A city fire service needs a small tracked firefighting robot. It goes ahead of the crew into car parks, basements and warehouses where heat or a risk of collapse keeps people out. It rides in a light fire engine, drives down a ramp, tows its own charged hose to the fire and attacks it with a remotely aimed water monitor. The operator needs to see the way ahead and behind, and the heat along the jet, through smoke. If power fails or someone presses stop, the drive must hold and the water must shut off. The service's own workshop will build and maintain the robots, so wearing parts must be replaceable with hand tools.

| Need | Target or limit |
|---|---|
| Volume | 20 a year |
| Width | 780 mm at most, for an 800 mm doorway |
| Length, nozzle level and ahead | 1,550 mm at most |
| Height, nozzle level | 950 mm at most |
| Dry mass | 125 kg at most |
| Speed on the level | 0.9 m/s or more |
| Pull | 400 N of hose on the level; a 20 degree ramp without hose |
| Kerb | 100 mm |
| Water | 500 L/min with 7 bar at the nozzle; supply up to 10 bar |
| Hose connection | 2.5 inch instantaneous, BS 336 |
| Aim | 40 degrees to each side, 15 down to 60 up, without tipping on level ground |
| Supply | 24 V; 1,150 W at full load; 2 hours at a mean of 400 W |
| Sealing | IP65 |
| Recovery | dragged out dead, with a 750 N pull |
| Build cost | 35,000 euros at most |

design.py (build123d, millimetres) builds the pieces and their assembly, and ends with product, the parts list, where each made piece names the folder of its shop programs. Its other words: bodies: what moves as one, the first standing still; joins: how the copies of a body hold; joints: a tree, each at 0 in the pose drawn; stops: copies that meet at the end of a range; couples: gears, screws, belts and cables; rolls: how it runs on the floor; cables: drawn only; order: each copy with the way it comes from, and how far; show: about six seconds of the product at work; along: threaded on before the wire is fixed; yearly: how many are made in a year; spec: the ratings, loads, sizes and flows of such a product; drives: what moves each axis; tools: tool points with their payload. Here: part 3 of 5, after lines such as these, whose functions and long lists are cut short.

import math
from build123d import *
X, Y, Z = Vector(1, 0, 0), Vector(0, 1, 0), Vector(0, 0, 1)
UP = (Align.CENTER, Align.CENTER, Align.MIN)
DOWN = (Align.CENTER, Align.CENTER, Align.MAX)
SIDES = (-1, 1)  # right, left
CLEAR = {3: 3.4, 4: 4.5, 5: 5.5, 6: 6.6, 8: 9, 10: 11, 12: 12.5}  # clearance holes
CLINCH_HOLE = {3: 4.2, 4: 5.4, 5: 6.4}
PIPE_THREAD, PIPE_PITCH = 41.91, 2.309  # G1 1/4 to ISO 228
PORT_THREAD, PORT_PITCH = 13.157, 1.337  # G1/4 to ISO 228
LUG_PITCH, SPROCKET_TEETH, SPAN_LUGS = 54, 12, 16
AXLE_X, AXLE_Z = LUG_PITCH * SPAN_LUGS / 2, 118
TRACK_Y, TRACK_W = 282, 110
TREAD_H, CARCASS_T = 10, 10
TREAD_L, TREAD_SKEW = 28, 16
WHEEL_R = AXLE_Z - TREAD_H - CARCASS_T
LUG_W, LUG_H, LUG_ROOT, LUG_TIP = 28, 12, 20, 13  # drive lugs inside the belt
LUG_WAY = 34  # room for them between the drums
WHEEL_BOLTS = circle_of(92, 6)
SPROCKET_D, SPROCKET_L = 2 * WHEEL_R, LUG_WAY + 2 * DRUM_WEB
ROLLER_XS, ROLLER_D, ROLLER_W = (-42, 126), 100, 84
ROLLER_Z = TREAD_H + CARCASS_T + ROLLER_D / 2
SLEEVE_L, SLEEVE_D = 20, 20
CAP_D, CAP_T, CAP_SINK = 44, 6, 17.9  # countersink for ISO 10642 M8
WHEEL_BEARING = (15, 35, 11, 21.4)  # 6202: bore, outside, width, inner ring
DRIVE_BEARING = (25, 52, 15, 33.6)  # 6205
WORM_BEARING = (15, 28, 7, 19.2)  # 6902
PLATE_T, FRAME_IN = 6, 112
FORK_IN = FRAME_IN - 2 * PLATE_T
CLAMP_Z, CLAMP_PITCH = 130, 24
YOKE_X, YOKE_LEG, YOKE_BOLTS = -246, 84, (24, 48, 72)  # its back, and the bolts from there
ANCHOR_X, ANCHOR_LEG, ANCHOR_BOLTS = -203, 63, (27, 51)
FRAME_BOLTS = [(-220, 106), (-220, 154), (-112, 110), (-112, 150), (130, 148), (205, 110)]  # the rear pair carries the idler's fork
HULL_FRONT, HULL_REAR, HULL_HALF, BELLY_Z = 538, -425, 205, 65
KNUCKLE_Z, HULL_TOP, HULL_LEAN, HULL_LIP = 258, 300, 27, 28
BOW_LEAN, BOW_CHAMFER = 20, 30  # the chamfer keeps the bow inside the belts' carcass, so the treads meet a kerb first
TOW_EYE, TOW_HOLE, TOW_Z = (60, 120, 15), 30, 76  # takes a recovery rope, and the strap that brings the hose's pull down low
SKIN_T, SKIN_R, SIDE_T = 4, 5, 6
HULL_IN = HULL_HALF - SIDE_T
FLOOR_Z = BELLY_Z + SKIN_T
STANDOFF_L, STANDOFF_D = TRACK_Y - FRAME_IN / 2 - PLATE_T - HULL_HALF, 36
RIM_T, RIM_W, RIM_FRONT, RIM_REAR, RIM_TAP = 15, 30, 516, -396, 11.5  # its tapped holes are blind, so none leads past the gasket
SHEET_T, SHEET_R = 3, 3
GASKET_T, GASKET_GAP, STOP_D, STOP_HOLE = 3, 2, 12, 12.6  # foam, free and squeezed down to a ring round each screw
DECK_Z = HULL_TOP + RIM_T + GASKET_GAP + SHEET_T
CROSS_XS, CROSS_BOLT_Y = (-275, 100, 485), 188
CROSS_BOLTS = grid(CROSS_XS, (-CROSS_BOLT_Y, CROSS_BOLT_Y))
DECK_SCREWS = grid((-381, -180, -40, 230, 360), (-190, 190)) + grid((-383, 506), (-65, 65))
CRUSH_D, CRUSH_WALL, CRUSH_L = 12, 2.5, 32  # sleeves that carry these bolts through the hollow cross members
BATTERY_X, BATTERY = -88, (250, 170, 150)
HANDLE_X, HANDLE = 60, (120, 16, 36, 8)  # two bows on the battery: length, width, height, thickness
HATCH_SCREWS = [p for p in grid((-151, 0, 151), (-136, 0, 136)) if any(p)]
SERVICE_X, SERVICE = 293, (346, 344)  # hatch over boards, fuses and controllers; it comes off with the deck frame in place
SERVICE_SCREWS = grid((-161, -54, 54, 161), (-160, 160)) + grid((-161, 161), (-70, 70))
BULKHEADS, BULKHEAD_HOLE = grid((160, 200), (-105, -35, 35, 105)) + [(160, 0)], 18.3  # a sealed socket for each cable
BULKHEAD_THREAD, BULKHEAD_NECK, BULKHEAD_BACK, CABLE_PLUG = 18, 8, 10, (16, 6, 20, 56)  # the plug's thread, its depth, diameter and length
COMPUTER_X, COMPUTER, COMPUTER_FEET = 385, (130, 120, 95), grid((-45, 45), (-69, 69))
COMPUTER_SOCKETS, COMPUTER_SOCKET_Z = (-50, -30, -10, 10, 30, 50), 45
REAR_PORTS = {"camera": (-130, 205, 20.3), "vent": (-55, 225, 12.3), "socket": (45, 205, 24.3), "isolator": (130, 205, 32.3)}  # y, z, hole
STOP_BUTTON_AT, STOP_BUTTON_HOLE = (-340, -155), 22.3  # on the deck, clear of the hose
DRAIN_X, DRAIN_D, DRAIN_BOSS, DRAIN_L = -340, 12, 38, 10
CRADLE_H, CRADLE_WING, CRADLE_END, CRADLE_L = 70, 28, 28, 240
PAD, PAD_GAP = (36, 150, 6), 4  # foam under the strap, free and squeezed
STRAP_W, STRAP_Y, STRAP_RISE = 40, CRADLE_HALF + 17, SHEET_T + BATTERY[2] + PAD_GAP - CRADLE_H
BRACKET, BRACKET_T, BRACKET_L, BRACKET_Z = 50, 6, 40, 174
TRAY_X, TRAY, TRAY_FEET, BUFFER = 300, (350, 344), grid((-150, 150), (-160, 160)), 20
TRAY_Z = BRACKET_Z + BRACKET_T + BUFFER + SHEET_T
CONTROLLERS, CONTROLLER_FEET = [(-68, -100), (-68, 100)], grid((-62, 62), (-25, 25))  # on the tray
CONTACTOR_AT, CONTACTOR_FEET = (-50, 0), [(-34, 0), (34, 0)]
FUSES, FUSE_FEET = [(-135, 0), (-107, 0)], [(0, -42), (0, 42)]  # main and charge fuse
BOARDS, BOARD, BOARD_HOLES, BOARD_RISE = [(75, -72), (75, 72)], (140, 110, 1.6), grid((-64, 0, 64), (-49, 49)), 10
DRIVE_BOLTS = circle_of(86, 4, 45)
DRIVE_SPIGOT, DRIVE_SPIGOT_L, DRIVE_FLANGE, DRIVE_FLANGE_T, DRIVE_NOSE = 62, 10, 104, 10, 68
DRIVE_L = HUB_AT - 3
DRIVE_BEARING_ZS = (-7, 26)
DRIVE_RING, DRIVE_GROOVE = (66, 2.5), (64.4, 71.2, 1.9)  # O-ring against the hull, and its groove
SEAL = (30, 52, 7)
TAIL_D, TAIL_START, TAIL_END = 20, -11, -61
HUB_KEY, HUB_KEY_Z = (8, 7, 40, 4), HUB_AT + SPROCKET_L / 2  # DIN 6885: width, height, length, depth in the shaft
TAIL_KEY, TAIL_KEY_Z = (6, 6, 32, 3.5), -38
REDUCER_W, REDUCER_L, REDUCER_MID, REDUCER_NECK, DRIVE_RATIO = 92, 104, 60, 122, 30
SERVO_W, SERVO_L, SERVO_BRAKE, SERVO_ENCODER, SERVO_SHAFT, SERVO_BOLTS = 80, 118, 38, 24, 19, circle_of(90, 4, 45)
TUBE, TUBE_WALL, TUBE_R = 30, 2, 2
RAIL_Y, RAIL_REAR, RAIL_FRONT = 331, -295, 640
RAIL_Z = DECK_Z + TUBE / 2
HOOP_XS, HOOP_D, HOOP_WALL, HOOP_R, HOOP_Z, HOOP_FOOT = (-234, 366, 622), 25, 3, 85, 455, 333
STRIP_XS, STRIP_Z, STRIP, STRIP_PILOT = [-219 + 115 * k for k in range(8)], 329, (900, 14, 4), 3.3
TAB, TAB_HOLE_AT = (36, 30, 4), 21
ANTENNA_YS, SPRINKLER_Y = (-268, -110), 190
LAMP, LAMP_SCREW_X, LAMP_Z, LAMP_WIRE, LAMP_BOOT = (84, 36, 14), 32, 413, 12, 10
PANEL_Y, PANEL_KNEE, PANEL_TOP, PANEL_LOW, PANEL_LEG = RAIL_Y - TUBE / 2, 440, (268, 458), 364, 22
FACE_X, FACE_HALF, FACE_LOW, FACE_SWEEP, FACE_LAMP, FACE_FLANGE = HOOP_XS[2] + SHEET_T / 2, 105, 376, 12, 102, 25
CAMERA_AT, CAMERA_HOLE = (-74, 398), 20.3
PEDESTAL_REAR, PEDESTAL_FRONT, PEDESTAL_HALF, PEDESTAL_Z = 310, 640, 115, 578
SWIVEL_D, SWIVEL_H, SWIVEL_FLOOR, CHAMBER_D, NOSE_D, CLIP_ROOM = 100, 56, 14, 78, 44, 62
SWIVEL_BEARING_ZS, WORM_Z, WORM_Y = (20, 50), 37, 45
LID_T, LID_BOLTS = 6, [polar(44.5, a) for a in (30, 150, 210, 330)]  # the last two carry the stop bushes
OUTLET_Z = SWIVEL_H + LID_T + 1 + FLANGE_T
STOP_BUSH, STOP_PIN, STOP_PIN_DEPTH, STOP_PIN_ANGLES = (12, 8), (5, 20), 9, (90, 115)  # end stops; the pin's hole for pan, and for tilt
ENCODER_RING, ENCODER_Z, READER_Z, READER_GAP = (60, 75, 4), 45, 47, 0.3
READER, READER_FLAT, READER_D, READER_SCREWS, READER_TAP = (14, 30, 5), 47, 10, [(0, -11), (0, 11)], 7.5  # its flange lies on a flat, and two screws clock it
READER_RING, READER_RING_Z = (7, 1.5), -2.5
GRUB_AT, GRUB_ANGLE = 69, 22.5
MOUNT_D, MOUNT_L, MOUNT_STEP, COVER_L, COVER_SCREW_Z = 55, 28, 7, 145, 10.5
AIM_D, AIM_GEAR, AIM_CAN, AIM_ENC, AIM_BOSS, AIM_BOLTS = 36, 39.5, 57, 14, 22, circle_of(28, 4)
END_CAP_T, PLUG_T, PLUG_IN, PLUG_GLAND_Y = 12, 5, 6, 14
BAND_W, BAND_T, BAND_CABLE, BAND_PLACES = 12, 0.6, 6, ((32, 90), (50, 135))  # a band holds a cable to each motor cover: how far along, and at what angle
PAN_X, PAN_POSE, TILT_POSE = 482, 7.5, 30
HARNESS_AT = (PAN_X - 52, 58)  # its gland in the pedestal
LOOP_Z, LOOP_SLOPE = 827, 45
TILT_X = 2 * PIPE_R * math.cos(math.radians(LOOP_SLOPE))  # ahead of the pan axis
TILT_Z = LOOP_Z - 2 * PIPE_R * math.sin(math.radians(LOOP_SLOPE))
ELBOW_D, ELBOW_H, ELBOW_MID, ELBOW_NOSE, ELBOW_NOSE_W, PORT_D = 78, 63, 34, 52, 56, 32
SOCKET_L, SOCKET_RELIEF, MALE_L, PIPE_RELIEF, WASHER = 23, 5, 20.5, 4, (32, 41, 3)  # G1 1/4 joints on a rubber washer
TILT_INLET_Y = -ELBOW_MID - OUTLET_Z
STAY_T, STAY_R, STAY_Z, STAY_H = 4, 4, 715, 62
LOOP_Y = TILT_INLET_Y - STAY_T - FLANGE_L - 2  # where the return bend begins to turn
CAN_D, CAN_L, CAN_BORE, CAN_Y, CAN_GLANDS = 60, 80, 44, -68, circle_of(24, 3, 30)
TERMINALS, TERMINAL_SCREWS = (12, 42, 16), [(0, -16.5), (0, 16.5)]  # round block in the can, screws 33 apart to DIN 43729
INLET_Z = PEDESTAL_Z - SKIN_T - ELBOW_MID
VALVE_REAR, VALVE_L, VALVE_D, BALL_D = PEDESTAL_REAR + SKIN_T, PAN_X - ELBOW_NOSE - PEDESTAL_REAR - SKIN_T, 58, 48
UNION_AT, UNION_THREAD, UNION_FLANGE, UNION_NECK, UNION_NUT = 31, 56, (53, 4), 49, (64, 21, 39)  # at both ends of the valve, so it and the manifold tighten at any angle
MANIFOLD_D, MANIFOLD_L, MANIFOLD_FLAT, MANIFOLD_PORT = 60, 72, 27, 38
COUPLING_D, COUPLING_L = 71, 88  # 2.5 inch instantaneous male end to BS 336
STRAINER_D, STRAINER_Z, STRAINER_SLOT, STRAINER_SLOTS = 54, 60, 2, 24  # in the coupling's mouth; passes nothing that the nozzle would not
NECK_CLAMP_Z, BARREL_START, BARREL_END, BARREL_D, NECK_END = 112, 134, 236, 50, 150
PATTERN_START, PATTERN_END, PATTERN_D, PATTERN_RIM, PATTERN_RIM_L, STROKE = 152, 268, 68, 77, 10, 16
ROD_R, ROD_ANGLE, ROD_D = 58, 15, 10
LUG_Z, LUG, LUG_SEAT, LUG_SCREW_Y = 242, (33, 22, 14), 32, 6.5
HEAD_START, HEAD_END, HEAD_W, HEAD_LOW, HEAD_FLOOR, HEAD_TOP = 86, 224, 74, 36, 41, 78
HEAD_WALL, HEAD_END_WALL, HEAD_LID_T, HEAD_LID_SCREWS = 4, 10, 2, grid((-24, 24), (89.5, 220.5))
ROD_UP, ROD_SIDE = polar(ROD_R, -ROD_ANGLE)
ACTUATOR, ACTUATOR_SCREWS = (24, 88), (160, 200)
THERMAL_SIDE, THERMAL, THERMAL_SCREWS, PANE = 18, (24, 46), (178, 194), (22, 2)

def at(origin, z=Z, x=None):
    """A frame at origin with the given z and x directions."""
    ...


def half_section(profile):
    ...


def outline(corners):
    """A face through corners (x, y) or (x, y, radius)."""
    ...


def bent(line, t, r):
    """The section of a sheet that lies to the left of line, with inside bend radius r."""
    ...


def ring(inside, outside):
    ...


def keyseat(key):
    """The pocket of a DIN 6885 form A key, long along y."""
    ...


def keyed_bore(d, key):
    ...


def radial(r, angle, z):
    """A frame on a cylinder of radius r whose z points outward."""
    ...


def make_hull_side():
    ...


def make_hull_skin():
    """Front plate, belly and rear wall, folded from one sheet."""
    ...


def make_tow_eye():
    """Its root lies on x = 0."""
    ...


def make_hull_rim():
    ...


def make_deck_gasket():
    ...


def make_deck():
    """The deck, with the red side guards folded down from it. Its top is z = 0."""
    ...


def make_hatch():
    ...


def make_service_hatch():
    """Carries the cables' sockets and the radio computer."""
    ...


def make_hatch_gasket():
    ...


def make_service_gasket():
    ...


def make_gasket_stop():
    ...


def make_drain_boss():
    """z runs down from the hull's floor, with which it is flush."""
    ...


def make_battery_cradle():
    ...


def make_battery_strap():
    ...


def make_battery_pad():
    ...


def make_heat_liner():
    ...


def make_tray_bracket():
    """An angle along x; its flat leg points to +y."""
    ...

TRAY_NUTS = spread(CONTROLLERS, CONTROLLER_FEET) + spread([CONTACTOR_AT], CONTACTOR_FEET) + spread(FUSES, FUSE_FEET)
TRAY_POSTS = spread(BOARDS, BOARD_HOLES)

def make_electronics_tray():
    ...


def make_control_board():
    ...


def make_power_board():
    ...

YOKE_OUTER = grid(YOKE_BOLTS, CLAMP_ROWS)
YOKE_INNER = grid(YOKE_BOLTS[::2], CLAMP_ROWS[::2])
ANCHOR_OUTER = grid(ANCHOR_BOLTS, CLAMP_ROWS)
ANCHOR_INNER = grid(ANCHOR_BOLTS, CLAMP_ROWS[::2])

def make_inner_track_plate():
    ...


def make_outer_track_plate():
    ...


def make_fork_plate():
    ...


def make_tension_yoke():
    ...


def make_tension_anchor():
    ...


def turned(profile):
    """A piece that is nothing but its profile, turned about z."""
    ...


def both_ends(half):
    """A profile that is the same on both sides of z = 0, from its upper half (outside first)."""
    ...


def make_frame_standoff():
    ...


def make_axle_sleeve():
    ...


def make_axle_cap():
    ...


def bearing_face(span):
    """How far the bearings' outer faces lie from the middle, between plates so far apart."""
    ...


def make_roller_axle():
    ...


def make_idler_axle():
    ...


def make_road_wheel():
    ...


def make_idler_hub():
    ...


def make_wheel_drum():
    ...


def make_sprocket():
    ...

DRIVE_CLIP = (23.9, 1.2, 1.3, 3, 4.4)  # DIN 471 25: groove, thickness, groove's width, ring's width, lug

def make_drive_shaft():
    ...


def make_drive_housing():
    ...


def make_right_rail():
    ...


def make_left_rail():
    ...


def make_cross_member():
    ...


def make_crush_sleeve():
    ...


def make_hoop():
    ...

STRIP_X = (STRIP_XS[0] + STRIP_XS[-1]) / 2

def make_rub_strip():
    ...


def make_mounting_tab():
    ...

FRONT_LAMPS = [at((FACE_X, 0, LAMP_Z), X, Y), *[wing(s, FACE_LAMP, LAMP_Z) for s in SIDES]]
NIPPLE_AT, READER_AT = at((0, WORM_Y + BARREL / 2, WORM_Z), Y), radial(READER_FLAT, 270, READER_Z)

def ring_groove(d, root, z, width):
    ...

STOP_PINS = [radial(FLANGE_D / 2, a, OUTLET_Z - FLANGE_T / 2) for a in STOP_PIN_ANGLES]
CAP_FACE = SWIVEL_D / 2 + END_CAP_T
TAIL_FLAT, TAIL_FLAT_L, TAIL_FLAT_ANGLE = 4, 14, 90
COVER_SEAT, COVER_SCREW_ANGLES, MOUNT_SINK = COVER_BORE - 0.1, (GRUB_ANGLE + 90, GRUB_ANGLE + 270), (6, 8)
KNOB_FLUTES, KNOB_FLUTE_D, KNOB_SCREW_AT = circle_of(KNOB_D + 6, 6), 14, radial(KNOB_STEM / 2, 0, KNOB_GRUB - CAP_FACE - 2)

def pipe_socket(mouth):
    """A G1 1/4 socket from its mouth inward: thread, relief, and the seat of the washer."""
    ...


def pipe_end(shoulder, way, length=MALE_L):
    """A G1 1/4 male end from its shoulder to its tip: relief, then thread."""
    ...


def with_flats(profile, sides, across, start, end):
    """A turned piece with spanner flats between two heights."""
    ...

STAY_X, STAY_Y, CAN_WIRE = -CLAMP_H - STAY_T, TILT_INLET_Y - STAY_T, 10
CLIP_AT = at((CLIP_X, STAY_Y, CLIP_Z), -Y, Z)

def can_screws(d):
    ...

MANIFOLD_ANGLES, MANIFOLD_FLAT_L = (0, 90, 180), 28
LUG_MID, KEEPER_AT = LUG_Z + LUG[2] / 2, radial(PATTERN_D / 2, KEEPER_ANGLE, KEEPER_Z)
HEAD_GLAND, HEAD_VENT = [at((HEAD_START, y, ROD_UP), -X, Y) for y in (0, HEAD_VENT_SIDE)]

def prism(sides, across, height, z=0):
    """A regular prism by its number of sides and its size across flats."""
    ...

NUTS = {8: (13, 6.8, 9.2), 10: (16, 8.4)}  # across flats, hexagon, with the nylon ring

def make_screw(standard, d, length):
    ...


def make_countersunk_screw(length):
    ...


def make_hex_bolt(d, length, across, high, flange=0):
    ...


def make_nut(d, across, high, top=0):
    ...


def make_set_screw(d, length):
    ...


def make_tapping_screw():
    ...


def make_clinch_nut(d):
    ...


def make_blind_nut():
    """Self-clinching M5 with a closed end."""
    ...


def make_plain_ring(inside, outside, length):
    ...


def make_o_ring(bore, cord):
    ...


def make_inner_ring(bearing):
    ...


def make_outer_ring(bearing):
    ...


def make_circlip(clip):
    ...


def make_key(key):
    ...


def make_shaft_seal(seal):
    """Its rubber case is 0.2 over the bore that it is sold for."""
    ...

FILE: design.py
def make_track():
    """An endless rubber belt with steel cords: staggered, slanted tread blocks outside, a row of drive lugs inside."""
    step, back = 360 / SPROCKET_TEETH, WHEEL_R + CARCASS_T

    def stations(shift):
        """Frames along the belt, with z pointing outward and the origin on the line of the axles."""
        run = [Pos(-AXLE_X + (k + shift) * LUG_PITCH, 0) for k in range(SPAN_LUGS)]
        wrap = [Pos(AXLE_X, 0) * Rot(0, (k + shift) * step, 0) for k in range(SPROCKET_TEETH // 2)]
        return [Rot(0, turn, 0) * place for turn in (0, 180) for place in run + wrap]

    lug = outline([(-LUG_TIP / 2, WHEEL_R - LUG_H), (LUG_TIP / 2, WHEEL_R - LUG_H), (LUG_ROOT / 2, WHEEL_R + 1), (-LUG_ROOT / 2, WHEEL_R + 1)])
    lugs = [Solid.extrude((place * Pos(0, LUG_W / 2) * Plane.XZ.location * lug).face(), (0, -LUG_W, 0)) for place in stations(0)]
    for s in SIDES:
        a, b = (TREAD_L - TREAD_SKEW) / 2, (TREAD_L + TREAD_SKEW) / 2
        block = outline([(-a, s * 2), (b, s * 2), (a, s * TRACK_W / 2), (-b, s * TRACK_W / 2)])
        lugs += [Solid.extrude((place * Pos(0, 0, back - 4) * block).face(), (place * Pos(0, 0, TREAD_H + 6)).position - place.position) for place in stations(0.5 + s / 4)]
    with BuildPart() as track:
        with BuildSketch(Plane.XZ):
            SlotCenterToCenter(2 * AXLE_X, 2 * back)
            SlotCenterToCenter(2 * AXLE_X, 2 * WHEEL_R, mode=Mode.SUBTRACT)
        extrude(amount=TRACK_W / 2, both=True)
        add(lugs)
        with BuildSketch(Plane.XZ):
            SlotCenterToCenter(2 * AXLE_X, 2 * AXLE_Z)
        extrude(amount=TRACK_W, both=True, mode=Mode.INTERSECT)
    return track.part


REDUCER_INPUT = at((-REDUCER_NECK, 0, -REDUCER_MID), -X, Y)
QUILL_D, INPUT_D, PILOT_D, PILOT_L, SERVO_FLANGE = 34, 30, 70, 3, 10


def make_reducer_housing():
    """Right-angle planetary reducer with a hollow output; its flange lies on z = 0 and its input looks to -x."""
    with BuildPart() as housing:
        with BuildSketch():
            RectangleRounded(REDUCER_W, REDUCER_W, 8)
        extrude(amount=-REDUCER_L)
        with Locations(REDUCER_INPUT):
            Cylinder(SERVO_W / 2 - 1, REDUCER_NECK - REDUCER_W / 2, align=DOWN)
            Box(SERVO_W, SERVO_W, 14, align=DOWN)
            Hole(PILOT_D / 2 + 0.02, PILOT_L + 1)
            Hole(INPUT_D / 2 - 1, PILOT_L + 4)
            with Locations((0, 0, -PILOT_L - 4)):
                Cylinder(INPUT_D / 2 + 0.2, REDUCER_NECK - PILOT_L - 4, align=DOWN, mode=Mode.SUBTRACT)
            with Locations(*SERVO_BOLTS):
                Hole(5 / 2, 12)
        Hole(DRIVE_SPIGOT / 2, 6)
        Hole(QUILL_D / 2 - 2, 10)
        with Locations((0, 0, -10)):
            Cylinder(QUILL_D / 2 + 0.2, REDUCER_L - 14, align=DOWN, mode=Mode.SUBTRACT)
        with Locations(*DRIVE_BOLTS):
            Hole(8 / 2, 16)
    return housing.part


def make_reducer_output():
    with BuildPart() as quill:
        revolve(half_section([(0, 4.1 - REDUCER_L), (QUILL_D, 4.1 - REDUCER_L), (QUILL_D, -10.1), (QUILL_D - 4.4, -10.1), (QUILL_D - 4.4, -6.2), (0, -6.2)]), Axis.Z)
        extrude(keyed_bore(TAIL_D, TAIL_KEY), -REDUCER_L, mode=Mode.SUBTRACT)
    return quill.part


def make_reducer_input():
    """The input hub takes the motor's keyed shaft."""
    with BuildPart() as hub:
        with Locations((0, 0, -PILOT_L - 4.1)):
            Cylinder(INPUT_D / 2, REDUCER_NECK - QUILL_D / 2 - PILOT_L - 4.6, align=DOWN)
        extrude(keyed_bore(SERVO_SHAFT, TAIL_KEY), -36, mode=Mode.SUBTRACT)
    return hub.part


def make_servo_stator():
    """80 mm brushless servo motor: its flange lies on z = 0, the shaft points to -z and the plugs stand on +y."""
    with BuildPart() as motor:
        with BuildSketch() as body:
            Rectangle(SERVO_W, SERVO_W)
            chamfer(body.vertices(), 24)
        extrude(amount=SERVO_L)
        Box(SERVO_W, SERVO_W, SERVO_FLANGE, align=UP)
        Cylinder(PILOT_D / 2, PILOT_L, align=DOWN)
        with Locations((0, SERVO_W / 2 + 6, SERVO_L - 18)):
            Box(24, 12, 28)
        with Locations((0, 0, 12)):
            Cylinder(22.2, SERVO_L - 24, align=UP, mode=Mode.SUBTRACT)
        Hole(SERVO_SHAFT / 2 + 0.2)
        with Locations(*SERVO_BOLTS):
            Hole(CLEAR[5] / 2)
    return motor.part


def make_servo_rotor():
    d, end = SERVO_SHAFT, SERVO_L + SERVO_BRAKE + 10
    with BuildPart() as rotor:
        revolve(half_section([(0, -35), (d, -35, 0.8), (d, 12.2), (44, 12.2), (44, SERVO_L - 12.2), (d, SERVO_L - 12.2), (d, end), (0, end)]), Axis.Z)
        extrude(Plane((d / 2 - TAIL_KEY[3], 0, -19), Y, X) * keyseat((*TAIL_KEY[:2], 25)), TAIL_KEY[1])  # it comes with its key
    return rotor.part


def make_servo_brake():
    return turned([(SERVO_SHAFT + 0.4, SERVO_L), (76, SERVO_L), (76, SERVO_L + SERVO_BRAKE, 1), (SERVO_SHAFT + 0.4, SERVO_L + SERVO_BRAKE)])


def make_servo_encoder():
    z = SERVO_L + SERVO_BRAKE
    return turned([(SERVO_SHAFT + 0.4, z), (66, z), (66, z + SERVO_ENCODER, 4), (0, z + SERVO_ENCODER), (0, z + 12), (SERVO_SHAFT + 0.4, z + 12)])


def make_aim_gearbox():
    """36 mm planetary gear motor: its face lies on z = 0 and the shaft points to -z."""
    with BuildPart() as box:
        Cylinder(AIM_D / 2, AIM_GEAR, align=UP)
        Cylinder(AIM_BOSS / 2, 2.5, align=DOWN)
        Hole(8.2 / 2, 7)
        with Locations(*AIM_BOLTS):
            Hole(3 / 2, 7)
    return box.part


def make_aim_motor():
    end = AIM_GEAR + AIM_CAN
    with BuildPart() as motor:
        revolve(half_section([(0, AIM_GEAR), (AIM_D - 0.2, AIM_GEAR), (AIM_D - 0.2, end, 1), (32, end), (32, end + AIM_ENC), (0, end + AIM_ENC)]), Axis.Z)
        with Locations((-7, 0, end + AIM_ENC)):  # six-way plug
            Box(5, 15, 4.5, align=UP)
    return motor.part


def make_aim_shaft():
    with BuildPart() as shaft:
        revolve(half_section([(0, -20), (8, -20, 0.4), (8, 7), (0, 7)]), Axis.Z)
        with Locations((3, 0, -20)):
            Box(4, 8, 15, align=(Align.MIN, Align.CENTER, Align.MIN), mode=Mode.SUBTRACT)
    return shaft.part


def make_fitting(d, thread_l, across, hex_h, above=(), bore=0, below=()):
    """A hexagon on z = 0 with a thread under it; above and below are further steps (diameter, z)."""
    steps = [*below, (d, -thread_l), (d, 0), (across - 1, 0), (across - 1, hex_h), *above]
    with BuildPart() as fitting:
        revolve(half_section([(bore, steps[0][1]), *steps, (bore, steps[-1][1])]), Axis.Z)
        with BuildSketch():
            RegularPolygon(across / 2, 6, major_radius=False)
            Circle(across / 2 - 1, mode=Mode.SUBTRACT)
        extrude(amount=hex_h)
    return fitting.part


def make_bulkhead_socket():
    """Goes in from below with its lead and board plug on it; its flange, with a seal, bears on z = 0."""
    d, depth = CABLE_PLUG[:2]
    return turned([(0, -BULKHEAD_BACK), (14, -BULKHEAD_BACK, 1), (14, -3), (23, -3, 0.5), (23, 0), (BULKHEAD_THREAD, 0), (BULKHEAD_THREAD, BULKHEAD_NECK), (d, BULKHEAD_NECK),
                   (d, BULKHEAD_NECK + depth, 0.5), (0, BULKHEAD_NECK + depth)])


def make_cable_plug():
    d, depth, outside, length = CABLE_PLUG
    return turned([(d, 0), (outside, 0, 0.8), (outside, 14, 0.8), (outside - 3, 14), (outside - 3, length - 14), (outside - 5, length - 14), (outside - 5, length, 2), (0, length),
                   (0, depth + 1), (d, depth + 1)])


def make_small_gland():
    return make_fitting(10, 8, 13, 3, [(10, 3), (10, 4), (13, 4), (13, 11), (9.5, 14)], 7)


def make_grease_nipple():
    return make_fitting(6, 5, 7, 3, [(4.9, 4.4), (4.9, 5.8), (6.5, 6.8), (6.5, 7.9), (3.2, 10.5)])


def make_hose_tail():
    return make_fitting(PORT_THREAD, 8, 17, 6, [(8, 6), (8, 12), (9, 12), (8, 19), (9, 19), (7.5, 28)], 6)


def make_pressure_sensor():
    return make_fitting(PORT_THREAD, 10, 22, 8, [(21, 42), (12, 44), (12, 54)])


def make_sprinkler():
    return make_fitting(12, 12, 17, 7, [(11, 7), (11, 11), (15, 13), (15, 15)], 3, [(7.5, -32), (9, -24), (8, -24), (8, -12)])


READER_LEAD = READER[2] + 9


def make_encoder_reader():
    """Flat read head on a sealed shank; x runs along the swivel's axis."""
    shank, tip = READER_FLAT - CHAMBER_D / 2 - 0.2, READER_FLAT - ENCODER_RING[1] / 2 - READER_GAP
    with BuildPart() as reader:
        with BuildSketch():
            RectangleRounded(*READER[:2], 4)
        extrude(amount=READER[2])
        revolve(half_section([(0, -shank), (READER_D - 0.05, -shank, 0.5), *ring_groove(READER_D - 0.05, 7.6, READER_RING_Z, 2), (READER_D - 0.05, 0), (9, 0),
                              (9, READER_LEAD, 1.5), (0, READER_LEAD)]), Axis.Z)
        Box(ENCODER_RING[2], 6, tip, align=DOWN)
        with Locations(*READER_SCREWS):
            Hole(CLEAR[3] / 2)
    return reader.part


def make_antenna(d, height):
    return make_fitting(12, 14, 20, 6, [(19, 6), (19, 30), (d + 2, 44), (d, 60), (d, height - 3), (d - 3, height)])


def make_camera():
    return make_fitting(20, 12, 27, 4, [(26, 16), (24, 18), (16, 18), (16, 16)])


def make_vent():
    return make_fitting(12, 10, 17, 4, [(16, 7), (12, 9)])


def make_head_vent():
    return make_fitting(6, 7, 10, 3, [(9, 5), (7, 6)])


def make_charge_socket():
    return make_fitting(24, 22, 30, 4, [(28, 4), (28, 20), (24, 22)])


def make_isolator():
    with BuildPart() as switch:
        revolve(half_section([(0, -34), (32, -34), (32, 0), (56, 0), (56, 14, 3), (36, 14), (36, 22), (0, 22)]), Axis.Z)
        with Locations((0, 0, 22)):
            Box(44, 12, 14, align=UP)
        with Locations((-8, 0, -34), (8, 0, -34)):  # terminal studs
            Cylinder(4, 14, align=DOWN)
    return switch.part


def make_stop_button():
    return turned([(0, -47), (19, -47), (19, -13), (22, -13), (22, 0), (29.5, 0), (29.5, 11, 1), (18, 11), (18, 20), (40, 20, 1.5), (40, 30), (34, 36), (22, 39), (0, 39)])


def make_lamp():
    with BuildPart() as lamp:
        with BuildSketch():
            RectangleRounded(*LAMP[:2], 7)
        extrude(amount=LAMP[2])
        chamfer(lamp.edges().group_by(Axis.Z)[-1], 1.5)
        with BuildSketch(Plane.XY.offset(LAMP[2])):
            RectangleRounded(LAMP[0] - 8, LAMP[1] - 8, 5)
        extrude(amount=-3, mode=Mode.SUBTRACT)
        Cylinder(LAMP_WIRE / 2 - 0.25, LAMP_BOOT, align=DOWN)  # rubber boot round its leads
        with Locations((-LAMP_SCREW_X, 0), (LAMP_SCREW_X, 0)):
            Hole(4 / 2, 8)
    return lamp.part


def make_lamp_lens():
    with BuildPart() as lens:
        with BuildSketch(Plane.XY.offset(LAMP[2])):
            RectangleRounded(LAMP[0] - 8, LAMP[1] - 8, 5)
        extrude(amount=-3)
        with Locations((-17, 0, LAMP[2]), (17, 0, LAMP[2])):  # an optic for each diode
            Cone(13, 8, 2.5, align=UP)
    return lens.part


def make_tube_plug():
    with BuildPart() as plug:
        with BuildSketch():
            RectangleRounded(TUBE, TUBE, TUBE_R)
        extrude(amount=3)
        chamfer(plug.edges().group_by(Axis.Z)[-1], 1)
        Box(TUBE - 2 * TUBE_WALL, TUBE - 2 * TUBE_WALL, 5, align=DOWN)
    return plug.part


POSTS = [(100, -50), (100, 50)]


def make_battery():
    with BuildPart() as battery:
        with BuildSketch():
            RectangleRounded(*BATTERY[:2], 8)
        extrude(amount=BATTERY[2])
        chamfer(battery.edges().group_by(Axis.Z)[-1] + battery.edges().group_by(Axis.Z)[0], 3)
        with Locations(*[(*p, BATTERY[2]) for p in POSTS]):
            Cylinder(8, 12, align=UP)
        length, wide, high, t = HANDLE
        bow = bent([(length / 2, BATTERY[2]), (length / 2, BATTERY[2] + high), (-length / 2, BATTERY[2] + high), (-length / 2, BATTERY[2])], t, 6)
        for s in SIDES:
            extrude(Plane.YZ.offset(s * HANDLE_X) * bow, wide / 2, both=True)
    return battery.part


def make_buffer():
    return turned([(0, -10), (6, -10), (6, 0), (BUFFER, 0), (BUFFER, BUFFER), (6, BUFFER), (6, BUFFER - 8), (0, BUFFER - 8)])


def make_servo_controller():
    with BuildPart() as unit:
        Box(136, 76, 3, align=UP)
        Box(110, 76, 34, align=UP)
        with Locations((-45, 0, 34), (45, 0, 34)):  # power and signal terminals
            Box(14, 60, 10, align=UP)
        with Locations(*CONTROLLER_FEET):
            Hole(CLEAR[4] / 2)
    return unit.part


def make_contactor():
    with BuildPart() as unit:
        with BuildSketch():
            SlotOverall(82, 20)
        extrude(amount=3)
        Cylinder(27, 52, align=UP)
        with Locations((0, -13, 52), (0, 13, 52)):
            Cylinder(4, 12, align=UP)
        with Locations(*CONTACTOR_FEET):
            Hole(CLEAR[4] / 2)
    return unit.part


def make_terminal_block():
    with BuildPart() as block:
        extrude(ring(*TERMINALS[:2]), TERMINALS[2])
        with Locations(*TERMINAL_SCREWS):
            Hole(CLEAR[4] / 2)
    return block.part


def make_fuse_holder():
    with BuildPart() as unit:
        Box(24, 96, 3, align=UP)
        Box(24, 70, 24, align=UP)
        with Locations(*FUSE_FEET):
            Hole(CLEAR[4] / 2)
    return unit.part


def make_computer():
    with BuildPart() as unit:
        with BuildSketch():
            RectangleRounded(*COMPUTER[:2], 8)
        extrude(amount=COMPUTER[2])
        with Locations((0, 0, COMPUTER[2])), GridLocations(0, 12, 1, 9):  # cooling fins
            Box(COMPUTER[0], 7, 10, align=DOWN, mode=Mode.SUBTRACT)
        Box(110, COMPUTER[1] + 34, 3, align=UP)
        with Locations(*[at((-COMPUTER[0] / 2, y, COMPUTER_SOCKET_Z), -X) for y in COMPUTER_SOCKETS]):  # M12 sockets
            Cylinder(7, 12, align=UP)
        with Locations(*COMPUTER_FEET):
            Hole(CLEAR[5] / 2)
    return unit.part


def make_hose_coupling():
    """Its socket's mouth is z = 0 and the hose pushes on from +z."""
    inside = [(d, -z, *c) for d, z, *c in pipe_socket(0)]
    return turned([*inside[::-1], (56, 0, 1), (56, 26), (COUPLING_D + 3, 30), (COUPLING_D + 3, 38), (60, 40), (60, 56), (COUPLING_D, 56), (COUPLING_D, 76),
                   (62, COUPLING_L), (STRAINER_D, COUPLING_L), (STRAINER_D, STRAINER_Z), (PORT_D, SOCKET_L + 8)])


def make_strainer():
    """A slotted cone that points into the hose."""
    rim, tip = STRAINER_D + 0.04, COUPLING_L - 1
    with BuildPart() as strainer:
        revolve(half_section([(rim - 4, STRAINER_Z), (rim, STRAINER_Z, 0.4), (rim, STRAINER_Z + 4), (rim - 2, STRAINER_Z + 4), (12, tip), (0, tip), (0, tip - 1), (11, tip - 1),
                              (rim - 4, STRAINER_Z + 3.5)]), Axis.Z)
        with BuildSketch(), PolarLocations(STRAINER_D / 2 - 10, STRAINER_SLOTS):
            SlotOverall(15, STRAINER_SLOT)
        extrude(amount=COUPLING_L, mode=Mode.SUBTRACT)
    return strainer.part


VALVE_CASE, UNION_SEAT = 102, UNION_AT - WASHER[2] + 0.5
UNION_END = [(PORT_D, UNION_AT), (UNION_FLANGE[0], UNION_AT), (UNION_FLANGE[0], UNION_AT + UNION_FLANGE[1]), (UNION_NECK, UNION_AT + UNION_FLANGE[1]), (UNION_NECK, VALVE_L / 2, 0.5)]


def make_valve_inlet():
    return with_flats([*UNION_END, *pipe_socket(VALVE_L / 2)], 6, UNION_NECK - 2, UNION_NUT[2] + 1, VALVE_L / 2)


def make_valve_outlet():
    return with_flats([*UNION_END, *pipe_end(VALVE_L / 2, 1)], 6, UNION_NECK - 2, UNION_NUT[2] + 1, VALVE_L / 2)


def make_union_nut():
    d, start, end = UNION_NUT
    lip = UNION_AT + UNION_FLANGE[1]
    return with_flats([(UNION_THREAD, start), (d, start, 0.8), (d, end, 0.8), (UNION_NECK + 0.5, end), (UNION_NECK + 0.5, lip), (UNION_THREAD, lip)], 8, d - 3, start, end)

def make_valve_body():
    """Motorised ball valve; z runs with the water from the ball's centre, and the stem points to +x."""
    shoulder = UNION_NUT[1] - 1
    with BuildPart() as body:
        revolve(half_section(both_ends([(VALVE_D, shoulder), (UNION_THREAD, shoulder), (UNION_THREAD, UNION_AT, 1), (PIPE_THREAD + 0.6, UNION_AT), (PIPE_THREAD + 0.6, UNION_SEAT),
                                        (PORT_D, UNION_SEAT)])), Axis.Z)
        with Locations(at((20, 0, 0), X)):
            Cylinder(16, 20, align=UP)
        with BuildSketch(Plane.YZ.offset(40)):  # the gear motor's case
            RectangleRounded(58, 84, 8)
        extrude(amount=VALVE_CASE - 40)
        with Locations(at((VALVE_CASE, 0, 0), X)):
            Hole(5.1, VALVE_CASE)
        Sphere(BALL_D / 2 + 0.1, mode=Mode.SUBTRACT)
    return body.part


def make_valve_ball():
    key = prism(6, 8, 7, VALVE_CASE)
    with BuildPart() as ball:
        Sphere(BALL_D / 2)
        with Locations(at((0, 0, 0), X)):
            Cylinder(5, VALVE_CASE, align=UP)
            add(key)  # hand override
        Hole(PORT_D / 2)
    return ball.part


HEAD_INSIDE, UNIT_H = HEAD_END - HEAD_END_WALL, 30


def make_pattern_actuator():
    with BuildPart() as case:
        with Locations((HEAD_INSIDE, ROD_SIDE, HEAD_FLOOR)):
            Box(ACTUATOR[1], ACTUATOR[0], UNIT_H, align=(Align.MAX, Align.CENTER, Align.MIN))
        with Locations(at((HEAD_INSIDE, ROD_SIDE, ROD_UP), X)):
            Hole(ROD_D / 2 + 0.05, 30)
            with Locations((0, 0, -24)):  # the nut's travel
                Cylinder(7.1, 6 + STROKE, align=DOWN, mode=Mode.SUBTRACT)
        with Locations(*[(x, ROD_SIDE, HEAD_FLOOR) for x in ACTUATOR_SCREWS]):
            Hole(3 / 2, 7)
    return case.part


def make_actuator_rod():
    return turned([(0, HEAD_INSIDE - 30), (14, HEAD_INSIDE - 30), (14, HEAD_INSIDE - 24), (ROD_D, HEAD_INSIDE - 24), (ROD_D, LUG_Z, 0.3), (5, LUG_Z), (5, LUG_Z - 10), (0, LUG_Z - 10)])


def make_thermal_camera():
    with BuildPart() as camera:
        with Locations((HEAD_INSIDE - 14, THERMAL_SIDE, HEAD_FLOOR)):
            Box(THERMAL[1] - 12, THERMAL[0], UNIT_H - 3, align=(Align.MAX, Align.CENTER, Align.MIN))
        with Locations(at((HEAD_INSIDE - 14, THERMAL_SIDE, ROD_UP), X)):
            Cylinder(9, 13, align=UP)
        with Locations(*[(x, THERMAL_SIDE, HEAD_FLOOR) for x in THERMAL_SCREWS]):
            Hole(3 / 2, 7)
    return camera.part


def make_pane():
    return turned([(0, 0), (PANE[0], 0), (PANE[0], PANE[1]), (0, PANE[1])])


# ======================================================================== Where the pieces lie
FLIP = Rot(180, 0, 0)
ENDS = (Location(), FLIP)


def lift(z):
    return Pos(0, 0, z)


def each(frames, points, z=0, turn=Location()):
    """The points of a pattern at height z in each of the frames."""
    return [frame * Pos(*p, z) * turn for frame in frames for p in points]


def outboard(s, x, y, z):
    return at((x, s * y, z), Y * s, X)


def upright(s, inner, t):
    """For a plate drawn in x and z whose inner face lies so far from the middle."""
    return at((0, s * (inner + t / 2) + t / 2, 0), -Y, X)


FRAME_INNER, FRAME_OUTER = TRACK_Y - FRAME_IN / 2, TRACK_Y + FRAME_IN / 2
SPROCKETS = [outboard(s, AXLE_X, TRACK_Y, AXLE_Z) for s in SIDES]
IDLERS = [outboard(s, -AXLE_X, TRACK_Y, AXLE_Z) for s in SIDES]
ROLLERS = [outboard(s, x, TRACK_Y, ROLLER_Z) for s in SIDES for x in ROLLER_XS]
AXLES = [(wheel, FRAME_IN) for wheel in ROLLERS] + [(wheel, FORK_IN) for wheel in IDLERS]
AXLE_FACES = [wheel * end * lift(bearing_face(span)) for wheel, span in AXLES for end in ENDS]
HUB_CAPS = [face * lift(SLEEVE_L + PLATE_T) for face in AXLE_FACES[: 2 * len(ROLLERS)]]
END_CAPS = [face * lift(SLEEVE_L + PLATE_T) for face in AXLE_FACES[2 * len(ROLLERS):]] + [wheel * lift(SPROCKET_L / 2) for wheel in SPROCKETS]
YOKES = [at((YOKE_X, s * TRACK_Y, CLAMP_Z), Y * s, -X) for s in SIDES]
ANCHORS = [outboard(s, ANCHOR_X, TRACK_Y, CLAMP_Z) for s in SIDES]
PLATE_FACE = FRAME_IN / 2 + PLATE_T
TENSIONERS, TENSION_GAP = [yoke * at((PLATE_T, 0, 0), X) for yoke in YOKES], ANCHOR_X - YOKE_X + PLATE_T  # from under the bolt's head to the anchor
STANDOFFS = [outboard(s, x, HULL_HALF, z) for s in SIDES for x, z in FRAME_BOLTS]
DRIVES = [outboard(s, AXLE_X, HULL_HALF, AXLE_Z) for s in SIDES]
REDUCERS = [drive * lift(-SIDE_T) for drive in DRIVES]
SERVOS = [at((AXLE_X - REDUCER_NECK, s * (HULL_IN - REDUCER_MID), AXLE_Z), -X, -Y) for s in SIDES]

DECK, HATCH_AT, SERVICE_AT = lift(DECK_Z), Pos(BATTERY_X, 0, DECK_Z), Pos(SERVICE_X, 0, DECK_Z)
HATCH_TOP, IN_GAP = GASKET_GAP + SHEET_T, lift((GASKET_GAP - GASKET_T) / 2)
HATCH_FIXINGS = each([HATCH_AT], HATCH_SCREWS) + each([SERVICE_AT], SERVICE_SCREWS)
COMPUTER_AT, DRAIN = Pos(COMPUTER_X, 0, DECK_Z + HATCH_TOP), at((DRAIN_X, 0, FLOOR_Z), -Z)
CRADLE, TRAY_AT = Pos(BATTERY_X, 0, FLOOR_Z), Pos(TRAY_X, 0, TRAY_Z)
STRAP_FEET = [(0, -STRAP_Y), (0, STRAP_Y)]
PORTS = {name: at((HULL_REAR, y, z), -X, Y) for name, (y, z, _) in REAR_PORTS.items()}
STOP_BUTTON = DECK * Pos(*STOP_BUTTON_AT)
SOCKETS = each([DECK], BULKHEADS, GASKET_GAP)
ALIKE_SOCKETS, VALVE_SOCKET = SOCKETS[:7] + SOCKETS[8:], SOCKETS[7]  # the valve's plug fits no other socket
FRONT_CAMERA = at((FACE_X, *CAMERA_AT), X, Y)
SIDE_PANELS = [Pos((HOOP_XS[1] + HOOP_XS[2]) / 2, s * PANEL_Y) * Rot(0, 0, 90 - 90 * s) for s in SIDES]
LAMPS = FRONT_LAMPS + [panel * at((0, 0, LAMP_Z), Y, X) for panel in SIDE_PANELS]
TABS = [at((CROSS_XS[0] - TUBE / 2, y, RAIL_Z + 8), Z, -X) for y in ANTENNA_YS] + [Pos(HOOP_XS[0] + HOOP_D / 2, s * SPRINKLER_Y, HOOP_Z - TAB[2] / 2) for s in SIDES]
TAB_TOPS = [tab * Pos(TAB_HOLE_AT, 0, TAB[2]) for tab in TABS]
STRIPS = [outboard(s, STRIP_X, RAIL_Y + TUBE / 2, STRIP_Z) for s in SIDES]

MANIFOLD, VALVE = at((PEDESTAL_REAR, 0, INLET_Z), -X, Y), at((VALVE_REAR + VALVE_L / 2, 0, INLET_Z), X, Y)
MANIFOLD_PORTS = [MANIFOLD * radial(MANIFOLD_FLAT, a, MANIFOLD_PORT) for a in MANIFOLD_ANGLES]
COUPLING = MANIFOLD * lift(MANIFOLD_L)
PAN = Pos(PAN_X, 0) * Rot(0, 0, PAN_POSE)
HOUSINGS = [at((PAN_X, 0, PEDESTAL_Z), Z, -X), PAN * at((TILT_X, TILT_INLET_Y, TILT_Z), Y, -X)]
SPINDLES = [PAN * lift(PEDESTAL_Z), HOUSINGS[1] * Rot(0, 0, 180 - TILT_POSE)]
WORMS = [housing * at((0, WORM_Y, WORM_Z), X * s, Y) for housing, s in zip(HOUSINGS, (1, -1))]
MOUNTS = [worm * lift(SWIVEL_D / 2) for worm in WORMS]
WORM_CAPS = [worm * FLIP * lift(SWIVEL_D / 2) for worm in WORMS]
AIM_MOTORS = [mount * lift(MOUNT_L) for mount in MOUNTS]
PLUGS = [mount * lift(MOUNT_STEP + COVER_L) for mount in MOUNTS]
WORM_GRUBS = [worm * radial(WORM_BEARING[0] / 2 - 0.5, GRUB_ANGLE, GRUB_AT) for worm in WORMS]
COVER_SCREWS = [mount * radial(MOUNT_D / 2, a, COVER_SCREW_Z) for mount in MOUNTS for a in COVER_SCREW_ANGLES]
READERS = [housing * READER_AT for housing in HOUSINGS]
STOP_BUSHES = each(HOUSINGS, LID_BOLTS[2:], SWIVEL_H + LID_T)
PINS = [spindle * pin * lift(-STOP_PIN_DEPTH) for spindle, pin in zip(SPINDLES, STOP_PINS)]
BANDS = [mount * lift(z) * Rot(0, 0, angle) for mount, (z, angle) in zip(MOUNTS, BAND_PLACES)]
KNOB = WORMS[1] * Rot(0, 0, TAIL_FLAT_ANGLE) * FLIP * lift(CAP_FACE + 2)
KNOB_SCREW = KNOB * KNOB_SCREW_AT
ELBOWS = [at((PAN_X, 0, PEDESTAL_Z - SKIN_T), -Z, -X), SPINDLES[1] * lift(OUTLET_Z)]
FLANGES = [SPINDLES[0] * lift(OUTLET_Z), HOUSINGS[1] * lift(-STAY_T) * FLIP * Rot(0, 0, 45)]
RETURN_BEND = PAN * Pos(0, LOOP_Y, LOOP_Z) * Rot(0, LOOP_SLOPE, 0)
CAN, CLIP = PAN * at((STAY_X, CAN_Y, STAY_Z), -X, -Y), PAN * CLIP_AT
CAN_SCREWS = [CAN * place for place in can_screws(CAN_D)]
HEAD = PAN * Pos(TILT_X, 0, TILT_Z) * Rot(0, -TILT_POSE, 0)
JET = HEAD * at((0, 0, 0), X, Z)
SLEEVE = JET * Rot(0, 0, ROD_ANGLE)
SLEEVE_LUG, ROD = SLEEVE * radial(LUG_SEAT, 0, LUG_MID), HEAD * at((0, ROD_SIDE, ROD_UP), X, Y)
SADDLE, NECK_CLAMP = PAN * at((0, 0, STAY_Z), -X, Y), HEAD * at((NECK_CLAMP_Z, 0, 0), Z, Y)
CLAMP_CAPS = [SADDLE * FLIP, NECK_CLAMP * FLIP]
VALVE_ENDS = [VALVE * FLIP, VALVE]
WASHERS = [*[elbow * at((ELBOW_NOSE - SOCKET_L, 0, ELBOW_MID), X) for elbow in ELBOWS], VALVE * FLIP * lift(VALVE_L / 2 - SOCKET_L), COUPLING * FLIP * lift(-SOCKET_L),
           *[end * lift(UNION_SEAT) for end in VALVE_ENDS]]
SMALL_GLANDS = [*each(PLUGS, [(-PLUG_GLAND_Y, 0)], PLUG_T), *each([CAN], CAN_GLANDS, CAN_L), CAN * FLIP * lift(STAY_T), HEAD * HEAD_GLAND, Pos(*HARNESS_AT, PEDESTAL_Z)]


def copies(piece, places):
    return [place * piece for place in places]


if __name__ == "__main__":
    assembly = Compound(children=[
        Location() * make_hull_skin(),  # Hull skin-1
        *copies(make_hull_side(), [upright(s, HULL_IN, SIDE_T) for s in SIDES]),  # Hull side
        lift(HULL_TOP) * make_hull_rim(),  # Hull rim-1
        *copies(make_tray_bracket(), [at((TRAY_X + x, s * HULL_IN, BRACKET_Z), Z, -X * s) for s in SIDES for x, _ in TRAY_FEET[::2]]),  # Tray bracket
        at((HULL_REAR, 0, TOW_Z), Z, -X) * make_tow_eye(),  # Tow eye-1
        CRADLE * make_battery_cradle(),  # Battery cradle-1
        at((HULL_FRONT - SKIN_T, 0, (BELLY_Z + BOW_CHAMFER + KNUCKLE_Z) / 2), -X, Y) * make_heat_liner(),  # Heat liner-1
        CRADLE * lift(SHEET_T) * make_battery(),  # Battery-1
        CRADLE * lift(SHEET_T + BATTERY[2] + (PAD_GAP - PAD[2]) / 2) * make_battery_pad(),  # Battery pad-1
        CRADLE * lift(CRADLE_H) * make_battery_strap(),  # Battery strap-1
        *copies(make_screw("ISO4762", 5, 10), each([CRADLE], STRAP_FEET, CRADLE_H + SHEET_T) + each([COMPUTER_AT], COMPUTER_FEET, 3)),  # Unit screw
        *copies(make_clinch_nut(5), each([CRADLE], STRAP_FEET, CRADLE_H - SHEET_T, FLIP)),  # Clinch nut M5
        *copies(make_blind_nut(), each(HATCH_FIXINGS, [(0, 0)], -SHEET_T, FLIP) + each([COMPUTER_AT], COMPUTER_FEET, -SHEET_T, FLIP)),  # Blind nut
        DRAIN * make_drain_boss(),  # Drain boss-1
        DRAIN * lift(DRAIN_L) * make_set_screw(DRAIN_D, DRAIN_L),  # Drain plug-1
        STOP_BUTTON * make_stop_button(),  # Stop button-1
        STOP_BUTTON * FLIP * lift(SHEET_T) * make_nut(22, 27, 6),  # Stop button nut-1
        PORTS["isolator"] * make_isolator(),  # Isolator switch-1
        PORTS["isolator"] * FLIP * lift(SKIN_T) * make_nut(32, 38, 5),  # Isolator nut-1
        PORTS["socket"] * make_charge_socket(),  # Charge socket-1
        PORTS["socket"] * FLIP * lift(SKIN_T) * make_nut(24, 30, 4),  # Socket nut-1
        PORTS["vent"] * make_vent(),  # Pressure vent-1
        *copies(make_camera(), [PORTS["camera"], FRONT_CAMERA]),  # Driving camera
        *copies(make_nut(20, 24, 4), [PORTS["camera"] * FLIP * lift(SKIN_T), FRONT_CAMERA * FLIP * lift(SHEET_T)]),  # Camera nut
        *copies(make_buffer(), each([TRAY_AT], TRAY_FEET, -SHEET_T - BUFFER)),  # Rubber buffer
        TRAY_AT * lift(-SHEET_T) * make_electronics_tray(),  # Electronics tray-1
        *copies(make_screw("ISO7380", 6, 10), each([TRAY_AT], TRAY_FEET)),  # Tray screw
        *copies(make_clinch_nut(4), each([TRAY_AT], TRAY_NUTS, -SHEET_T, FLIP)),  # Clinch nut M4
        *copies(make_plain_ring(3, CLINCH_HOLE[3], BOARD_RISE), each([TRAY_AT], TRAY_POSTS, -SHEET_T)),  # Board standoff
        TRAY_AT * Pos(*BOARDS[0], BOARD_RISE - SHEET_T) * make_control_board(),  # Control board-1
        TRAY_AT * Pos(*BOARDS[1], BOARD_RISE - SHEET_T) * make_power_board(),  # Power board-1
        *copies(make_screw("ISO4762", 3, 8), each([TRAY_AT], TRAY_POSTS, BOARD_RISE - SHEET_T + BOARD[2])),  # Board screw
        *copies(make_servo_controller(), each([TRAY_AT], CONTROLLERS)),  # Servo controller
        TRAY_AT * Pos(*CONTACTOR_AT) * make_contactor(),  # Main contactor-1
        TRAY_AT * Pos(*FUSES[0]) * make_fuse_holder(),  # Main fuse-1
        TRAY_AT * Pos(*FUSES[1]) * make_fuse_holder(),  # Charge fuse-1
        *copies(make_screw("ISO4762", 4, 10), each([TRAY_AT], TRAY_NUTS, 3)),  # Tray unit screw
        lift(HULL_TOP + RIM_T) * IN_GAP * make_deck_gasket(),  # Deck gasket-1
        *copies(make_gasket_stop(), each([lift(HULL_TOP + RIM_T)], DECK_SCREWS + CROSS_BOLTS) + HATCH_FIXINGS),  # Gasket stop
        DECK * make_deck(),  # Deck-1
        *copies(make_screw("ISO7380", 5, 14), each([DECK], DECK_SCREWS) + each(HATCH_FIXINGS, [(0, 0)], HATCH_TOP)),  # Deck screw
        HATCH_AT * IN_GAP * make_hatch_gasket(),  # Hatch gasket-1
        HATCH_AT * lift(GASKET_GAP) * make_hatch(),  # Hatch-1
        SERVICE_AT * IN_GAP * make_service_gasket(),  # Service gasket-1
        SERVICE_AT * lift(GASKET_GAP) * make_service_hatch(),  # Service hatch-1
        *copies(make_bulkhead_socket(), ALIKE_SOCKETS),  # Bulkhead socket
        VALVE_SOCKET * make_bulkhead_socket(),  # Valve socket-1
        *copies(make_nut(BULKHEAD_THREAD, 22, 3), [place * lift(SHEET_T) for place in SOCKETS]),  # Bulkhead nut
        *copies(make_cable_plug(), [place * lift(BULKHEAD_NECK) for place in ALIKE_SOCKETS]),  # Cable plug
        VALVE_SOCKET * lift(BULKHEAD_NECK) * make_cable_plug(),  # Valve plug-1
        COMPUTER_AT * make_computer(),  # Radio computer-1
        # track drives
        *copies(make_reducer_housing(), REDUCERS),  # Reducer housing
        *copies(make_reducer_output(), REDUCERS),  # Reducer output
        *copies(make_reducer_input(), SERVOS),  # Reducer input
        *copies(make_servo_stator(), SERVOS),  # Track motor stator
        *copies(make_servo_rotor(), SERVOS),  # Track motor rotor
        *copies(make_servo_brake(), SERVOS),  # Track motor brake
        *copies(make_servo_encoder(), SERVOS),  # Track motor encoder
        *copies(make_screw("ISO4762", 5, 20), each(SERVOS, SERVO_BOLTS, SERVO_FLANGE)),  # Track motor screw
        *copies(make_drive_housing(), DRIVES),  # Drive housing
        *copies(make_o_ring(*DRIVE_RING), each(DRIVES, [(0, 0)], DRIVE_GROOVE[2] / 2)),  # Drive housing O-ring
        *copies(make_screw("ISO4762", 8, 30), each(DRIVES, DRIVE_BOLTS, DRIVE_FLANGE_T)),  # Drive housing screw
        *copies(make_outer_ring(DRIVE_BEARING), [drive * lift(z) for drive in DRIVES for z in DRIVE_BEARING_ZS]),  # Drive bearing outer
        *copies(make_inner_ring(DRIVE_BEARING), [drive * lift(z) for drive in DRIVES for z in DRIVE_BEARING_ZS]),  # Drive bearing inner
        *copies(make_drive_shaft(), DRIVES),  # Drive shaft
        *copies(make_circlip(DRIVE_CLIP), [drive * lift(DRIVE_BEARING_ZS[0] - DRIVE_CLIP[1]) for drive in DRIVES]),  # Drive circlip
        *copies(make_shaft_seal(SEAL), [drive * lift(DRIVE_L - 0.5) * FLIP for drive in DRIVES]),  # Shaft seal
        *copies(make_key(HUB_KEY), [drive * at((DRIVE_BEARING[0] / 2 - HUB_KEY[3], 0, HUB_KEY_Z), X, Z) for drive in DRIVES]),  # Sprocket key
        *copies(make_key(TAIL_KEY), [drive * at((TAIL_D / 2 - TAIL_KEY[3], 0, TAIL_KEY_Z), X, Z) for drive in DRIVES]),  # Reducer key
        # wheels and track frames
        *copies(make_sprocket(), SPROCKETS),  # Sprocket
        *copies(make_idler_hub(), IDLERS),  # Idler hub
        *copies(make_wheel_drum(), [wheel * end * lift(LUG_WAY / 2) for wheel in SPROCKETS + IDLERS for end in ENDS]),  # Wheel drum
        *copies(make_screw("ISO4762", 8, 60), each(SPROCKETS + IDLERS, WHEEL_BOLTS, SPROCKET_L / 2)),  # Wheel bolt
        *copies(make_nut(8, *NUTS[8]), each(SPROCKETS + IDLERS, WHEEL_BOLTS, -SPROCKET_L / 2, FLIP) + [JET * lift(NECK_END) * FLIP]),  # Lock nut M8
        *copies(make_road_wheel(), ROLLERS),  # Road wheel
        *copies(make_roller_axle(), ROLLERS),  # Roller axle
        *copies(make_idler_axle(), IDLERS),  # Idler axle
        *copies(make_outer_ring(WHEEL_BEARING), [face * FLIP for face in AXLE_FACES]),  # Wheel bearing outer
        *copies(make_inner_ring(WHEEL_BEARING), [face * FLIP for face in AXLE_FACES]),  # Wheel bearing inner
        *copies(make_axle_sleeve(), AXLE_FACES),  # Axle sleeve
        *copies(make_axle_cap(), HUB_CAPS),  # Roller cap
        *copies(make_axle_cap(), END_CAPS),  # End wheel cap
        *copies(make_countersunk_screw(20), [cap * lift(CAP_T) for cap in HUB_CAPS + END_CAPS]),  # Axle screw
        *copies(make_inner_track_plate(), [upright(s, FRAME_INNER - PLATE_T, PLATE_T) for s in SIDES]),  # Inner track plate
        *copies(make_outer_track_plate(), [upright(s, FRAME_OUTER, PLATE_T) for s in SIDES]),  # Outer track plate
        *copies(make_fork_plate(), [upright(s, y, PLATE_T) for s in SIDES for y in (FRAME_OUTER - PLATE_T, FRAME_INNER)]),  # Fork plate
        *copies(make_tension_yoke(), YOKES),  # Tension yoke
        *copies(make_tension_anchor(), ANCHORS),  # Tension anchor
        *copies(make_hex_bolt(6, 20, 10, 6.6, 14.2), each(YOKES, YOKE_OUTER, PLATE_FACE)),  # Yoke bolt
        *copies(make_screw("ISO4762", 6, 12), each(YOKES, YOKE_INNER, -FRAME_IN / 2, FLIP)),  # Guide screw
        *copies(make_hex_bolt(6, 12, 10, 6.6, 14.2), each(ANCHORS, ANCHOR_OUTER, PLATE_FACE) + each(ANCHORS, ANCHOR_INNER, -PLATE_FACE, FLIP)),  # Anchor bolt
        *copies(make_hex_bolt(10, 80, 16, 6.4), TENSIONERS),  # Tension bolt
        *copies(make_nut(10, *NUTS[10]), [place * lift(k * NUTS[10][1] - TENSION_GAP) for place in TENSIONERS for k in range(2)]),  # Tension nut
        *copies(make_frame_standoff(), STANDOFFS),  # Frame standoff
        *copies(make_hex_bolt(10, 25, 16, 6.4), [place * lift(STANDOFF_L + PLATE_T) for place in STANDOFFS]),  # Frame bolt
        *copies(make_track(), [Pos(0, s * TRACK_Y, AXLE_Z) for s in SIDES]),  # Track belt
        # deck frame
        Pos(0, -RAIL_Y, RAIL_Z) * make_right_rail(),  # Right rail-1
        Pos(0, RAIL_Y, RAIL_Z) * make_left_rail(),  # Left rail-1
        *copies(make_cross_member(), [Pos(x, 0, RAIL_Z) for x in CROSS_XS]),  # Cross member
        *copies(make_crush_sleeve(), each([DECK], CROSS_BOLTS)),  # Crush sleeve
        *copies(make_screw("ISO4762", 6, 45), each([DECK], CROSS_BOLTS, CRUSH_L)),  # Deck frame screw
        *copies(make_hoop(), [Pos(x, 0) for x in HOOP_XS]),  # Hoop
        *copies(make_tube_plug(), [at((x, s * RAIL_Y, RAIL_Z), X * way, Y) for x, way in ((RAIL_REAR, -1), (RAIL_FRONT, 1)) for s in SIDES]),  # Rail plug
        *copies(make_rub_strip(), STRIPS),  # Rub strip
        *copies(make_tapping_screw(), each(STRIPS, [(x - STRIP_X, 0) for x in STRIP_XS], STRIP[2])),  # Strip screw
        *copies(make_mounting_tab(), TABS),  # Mounting tab
        TAB_TOPS[0] * make_antenna(8, 440),  # Control antenna-1
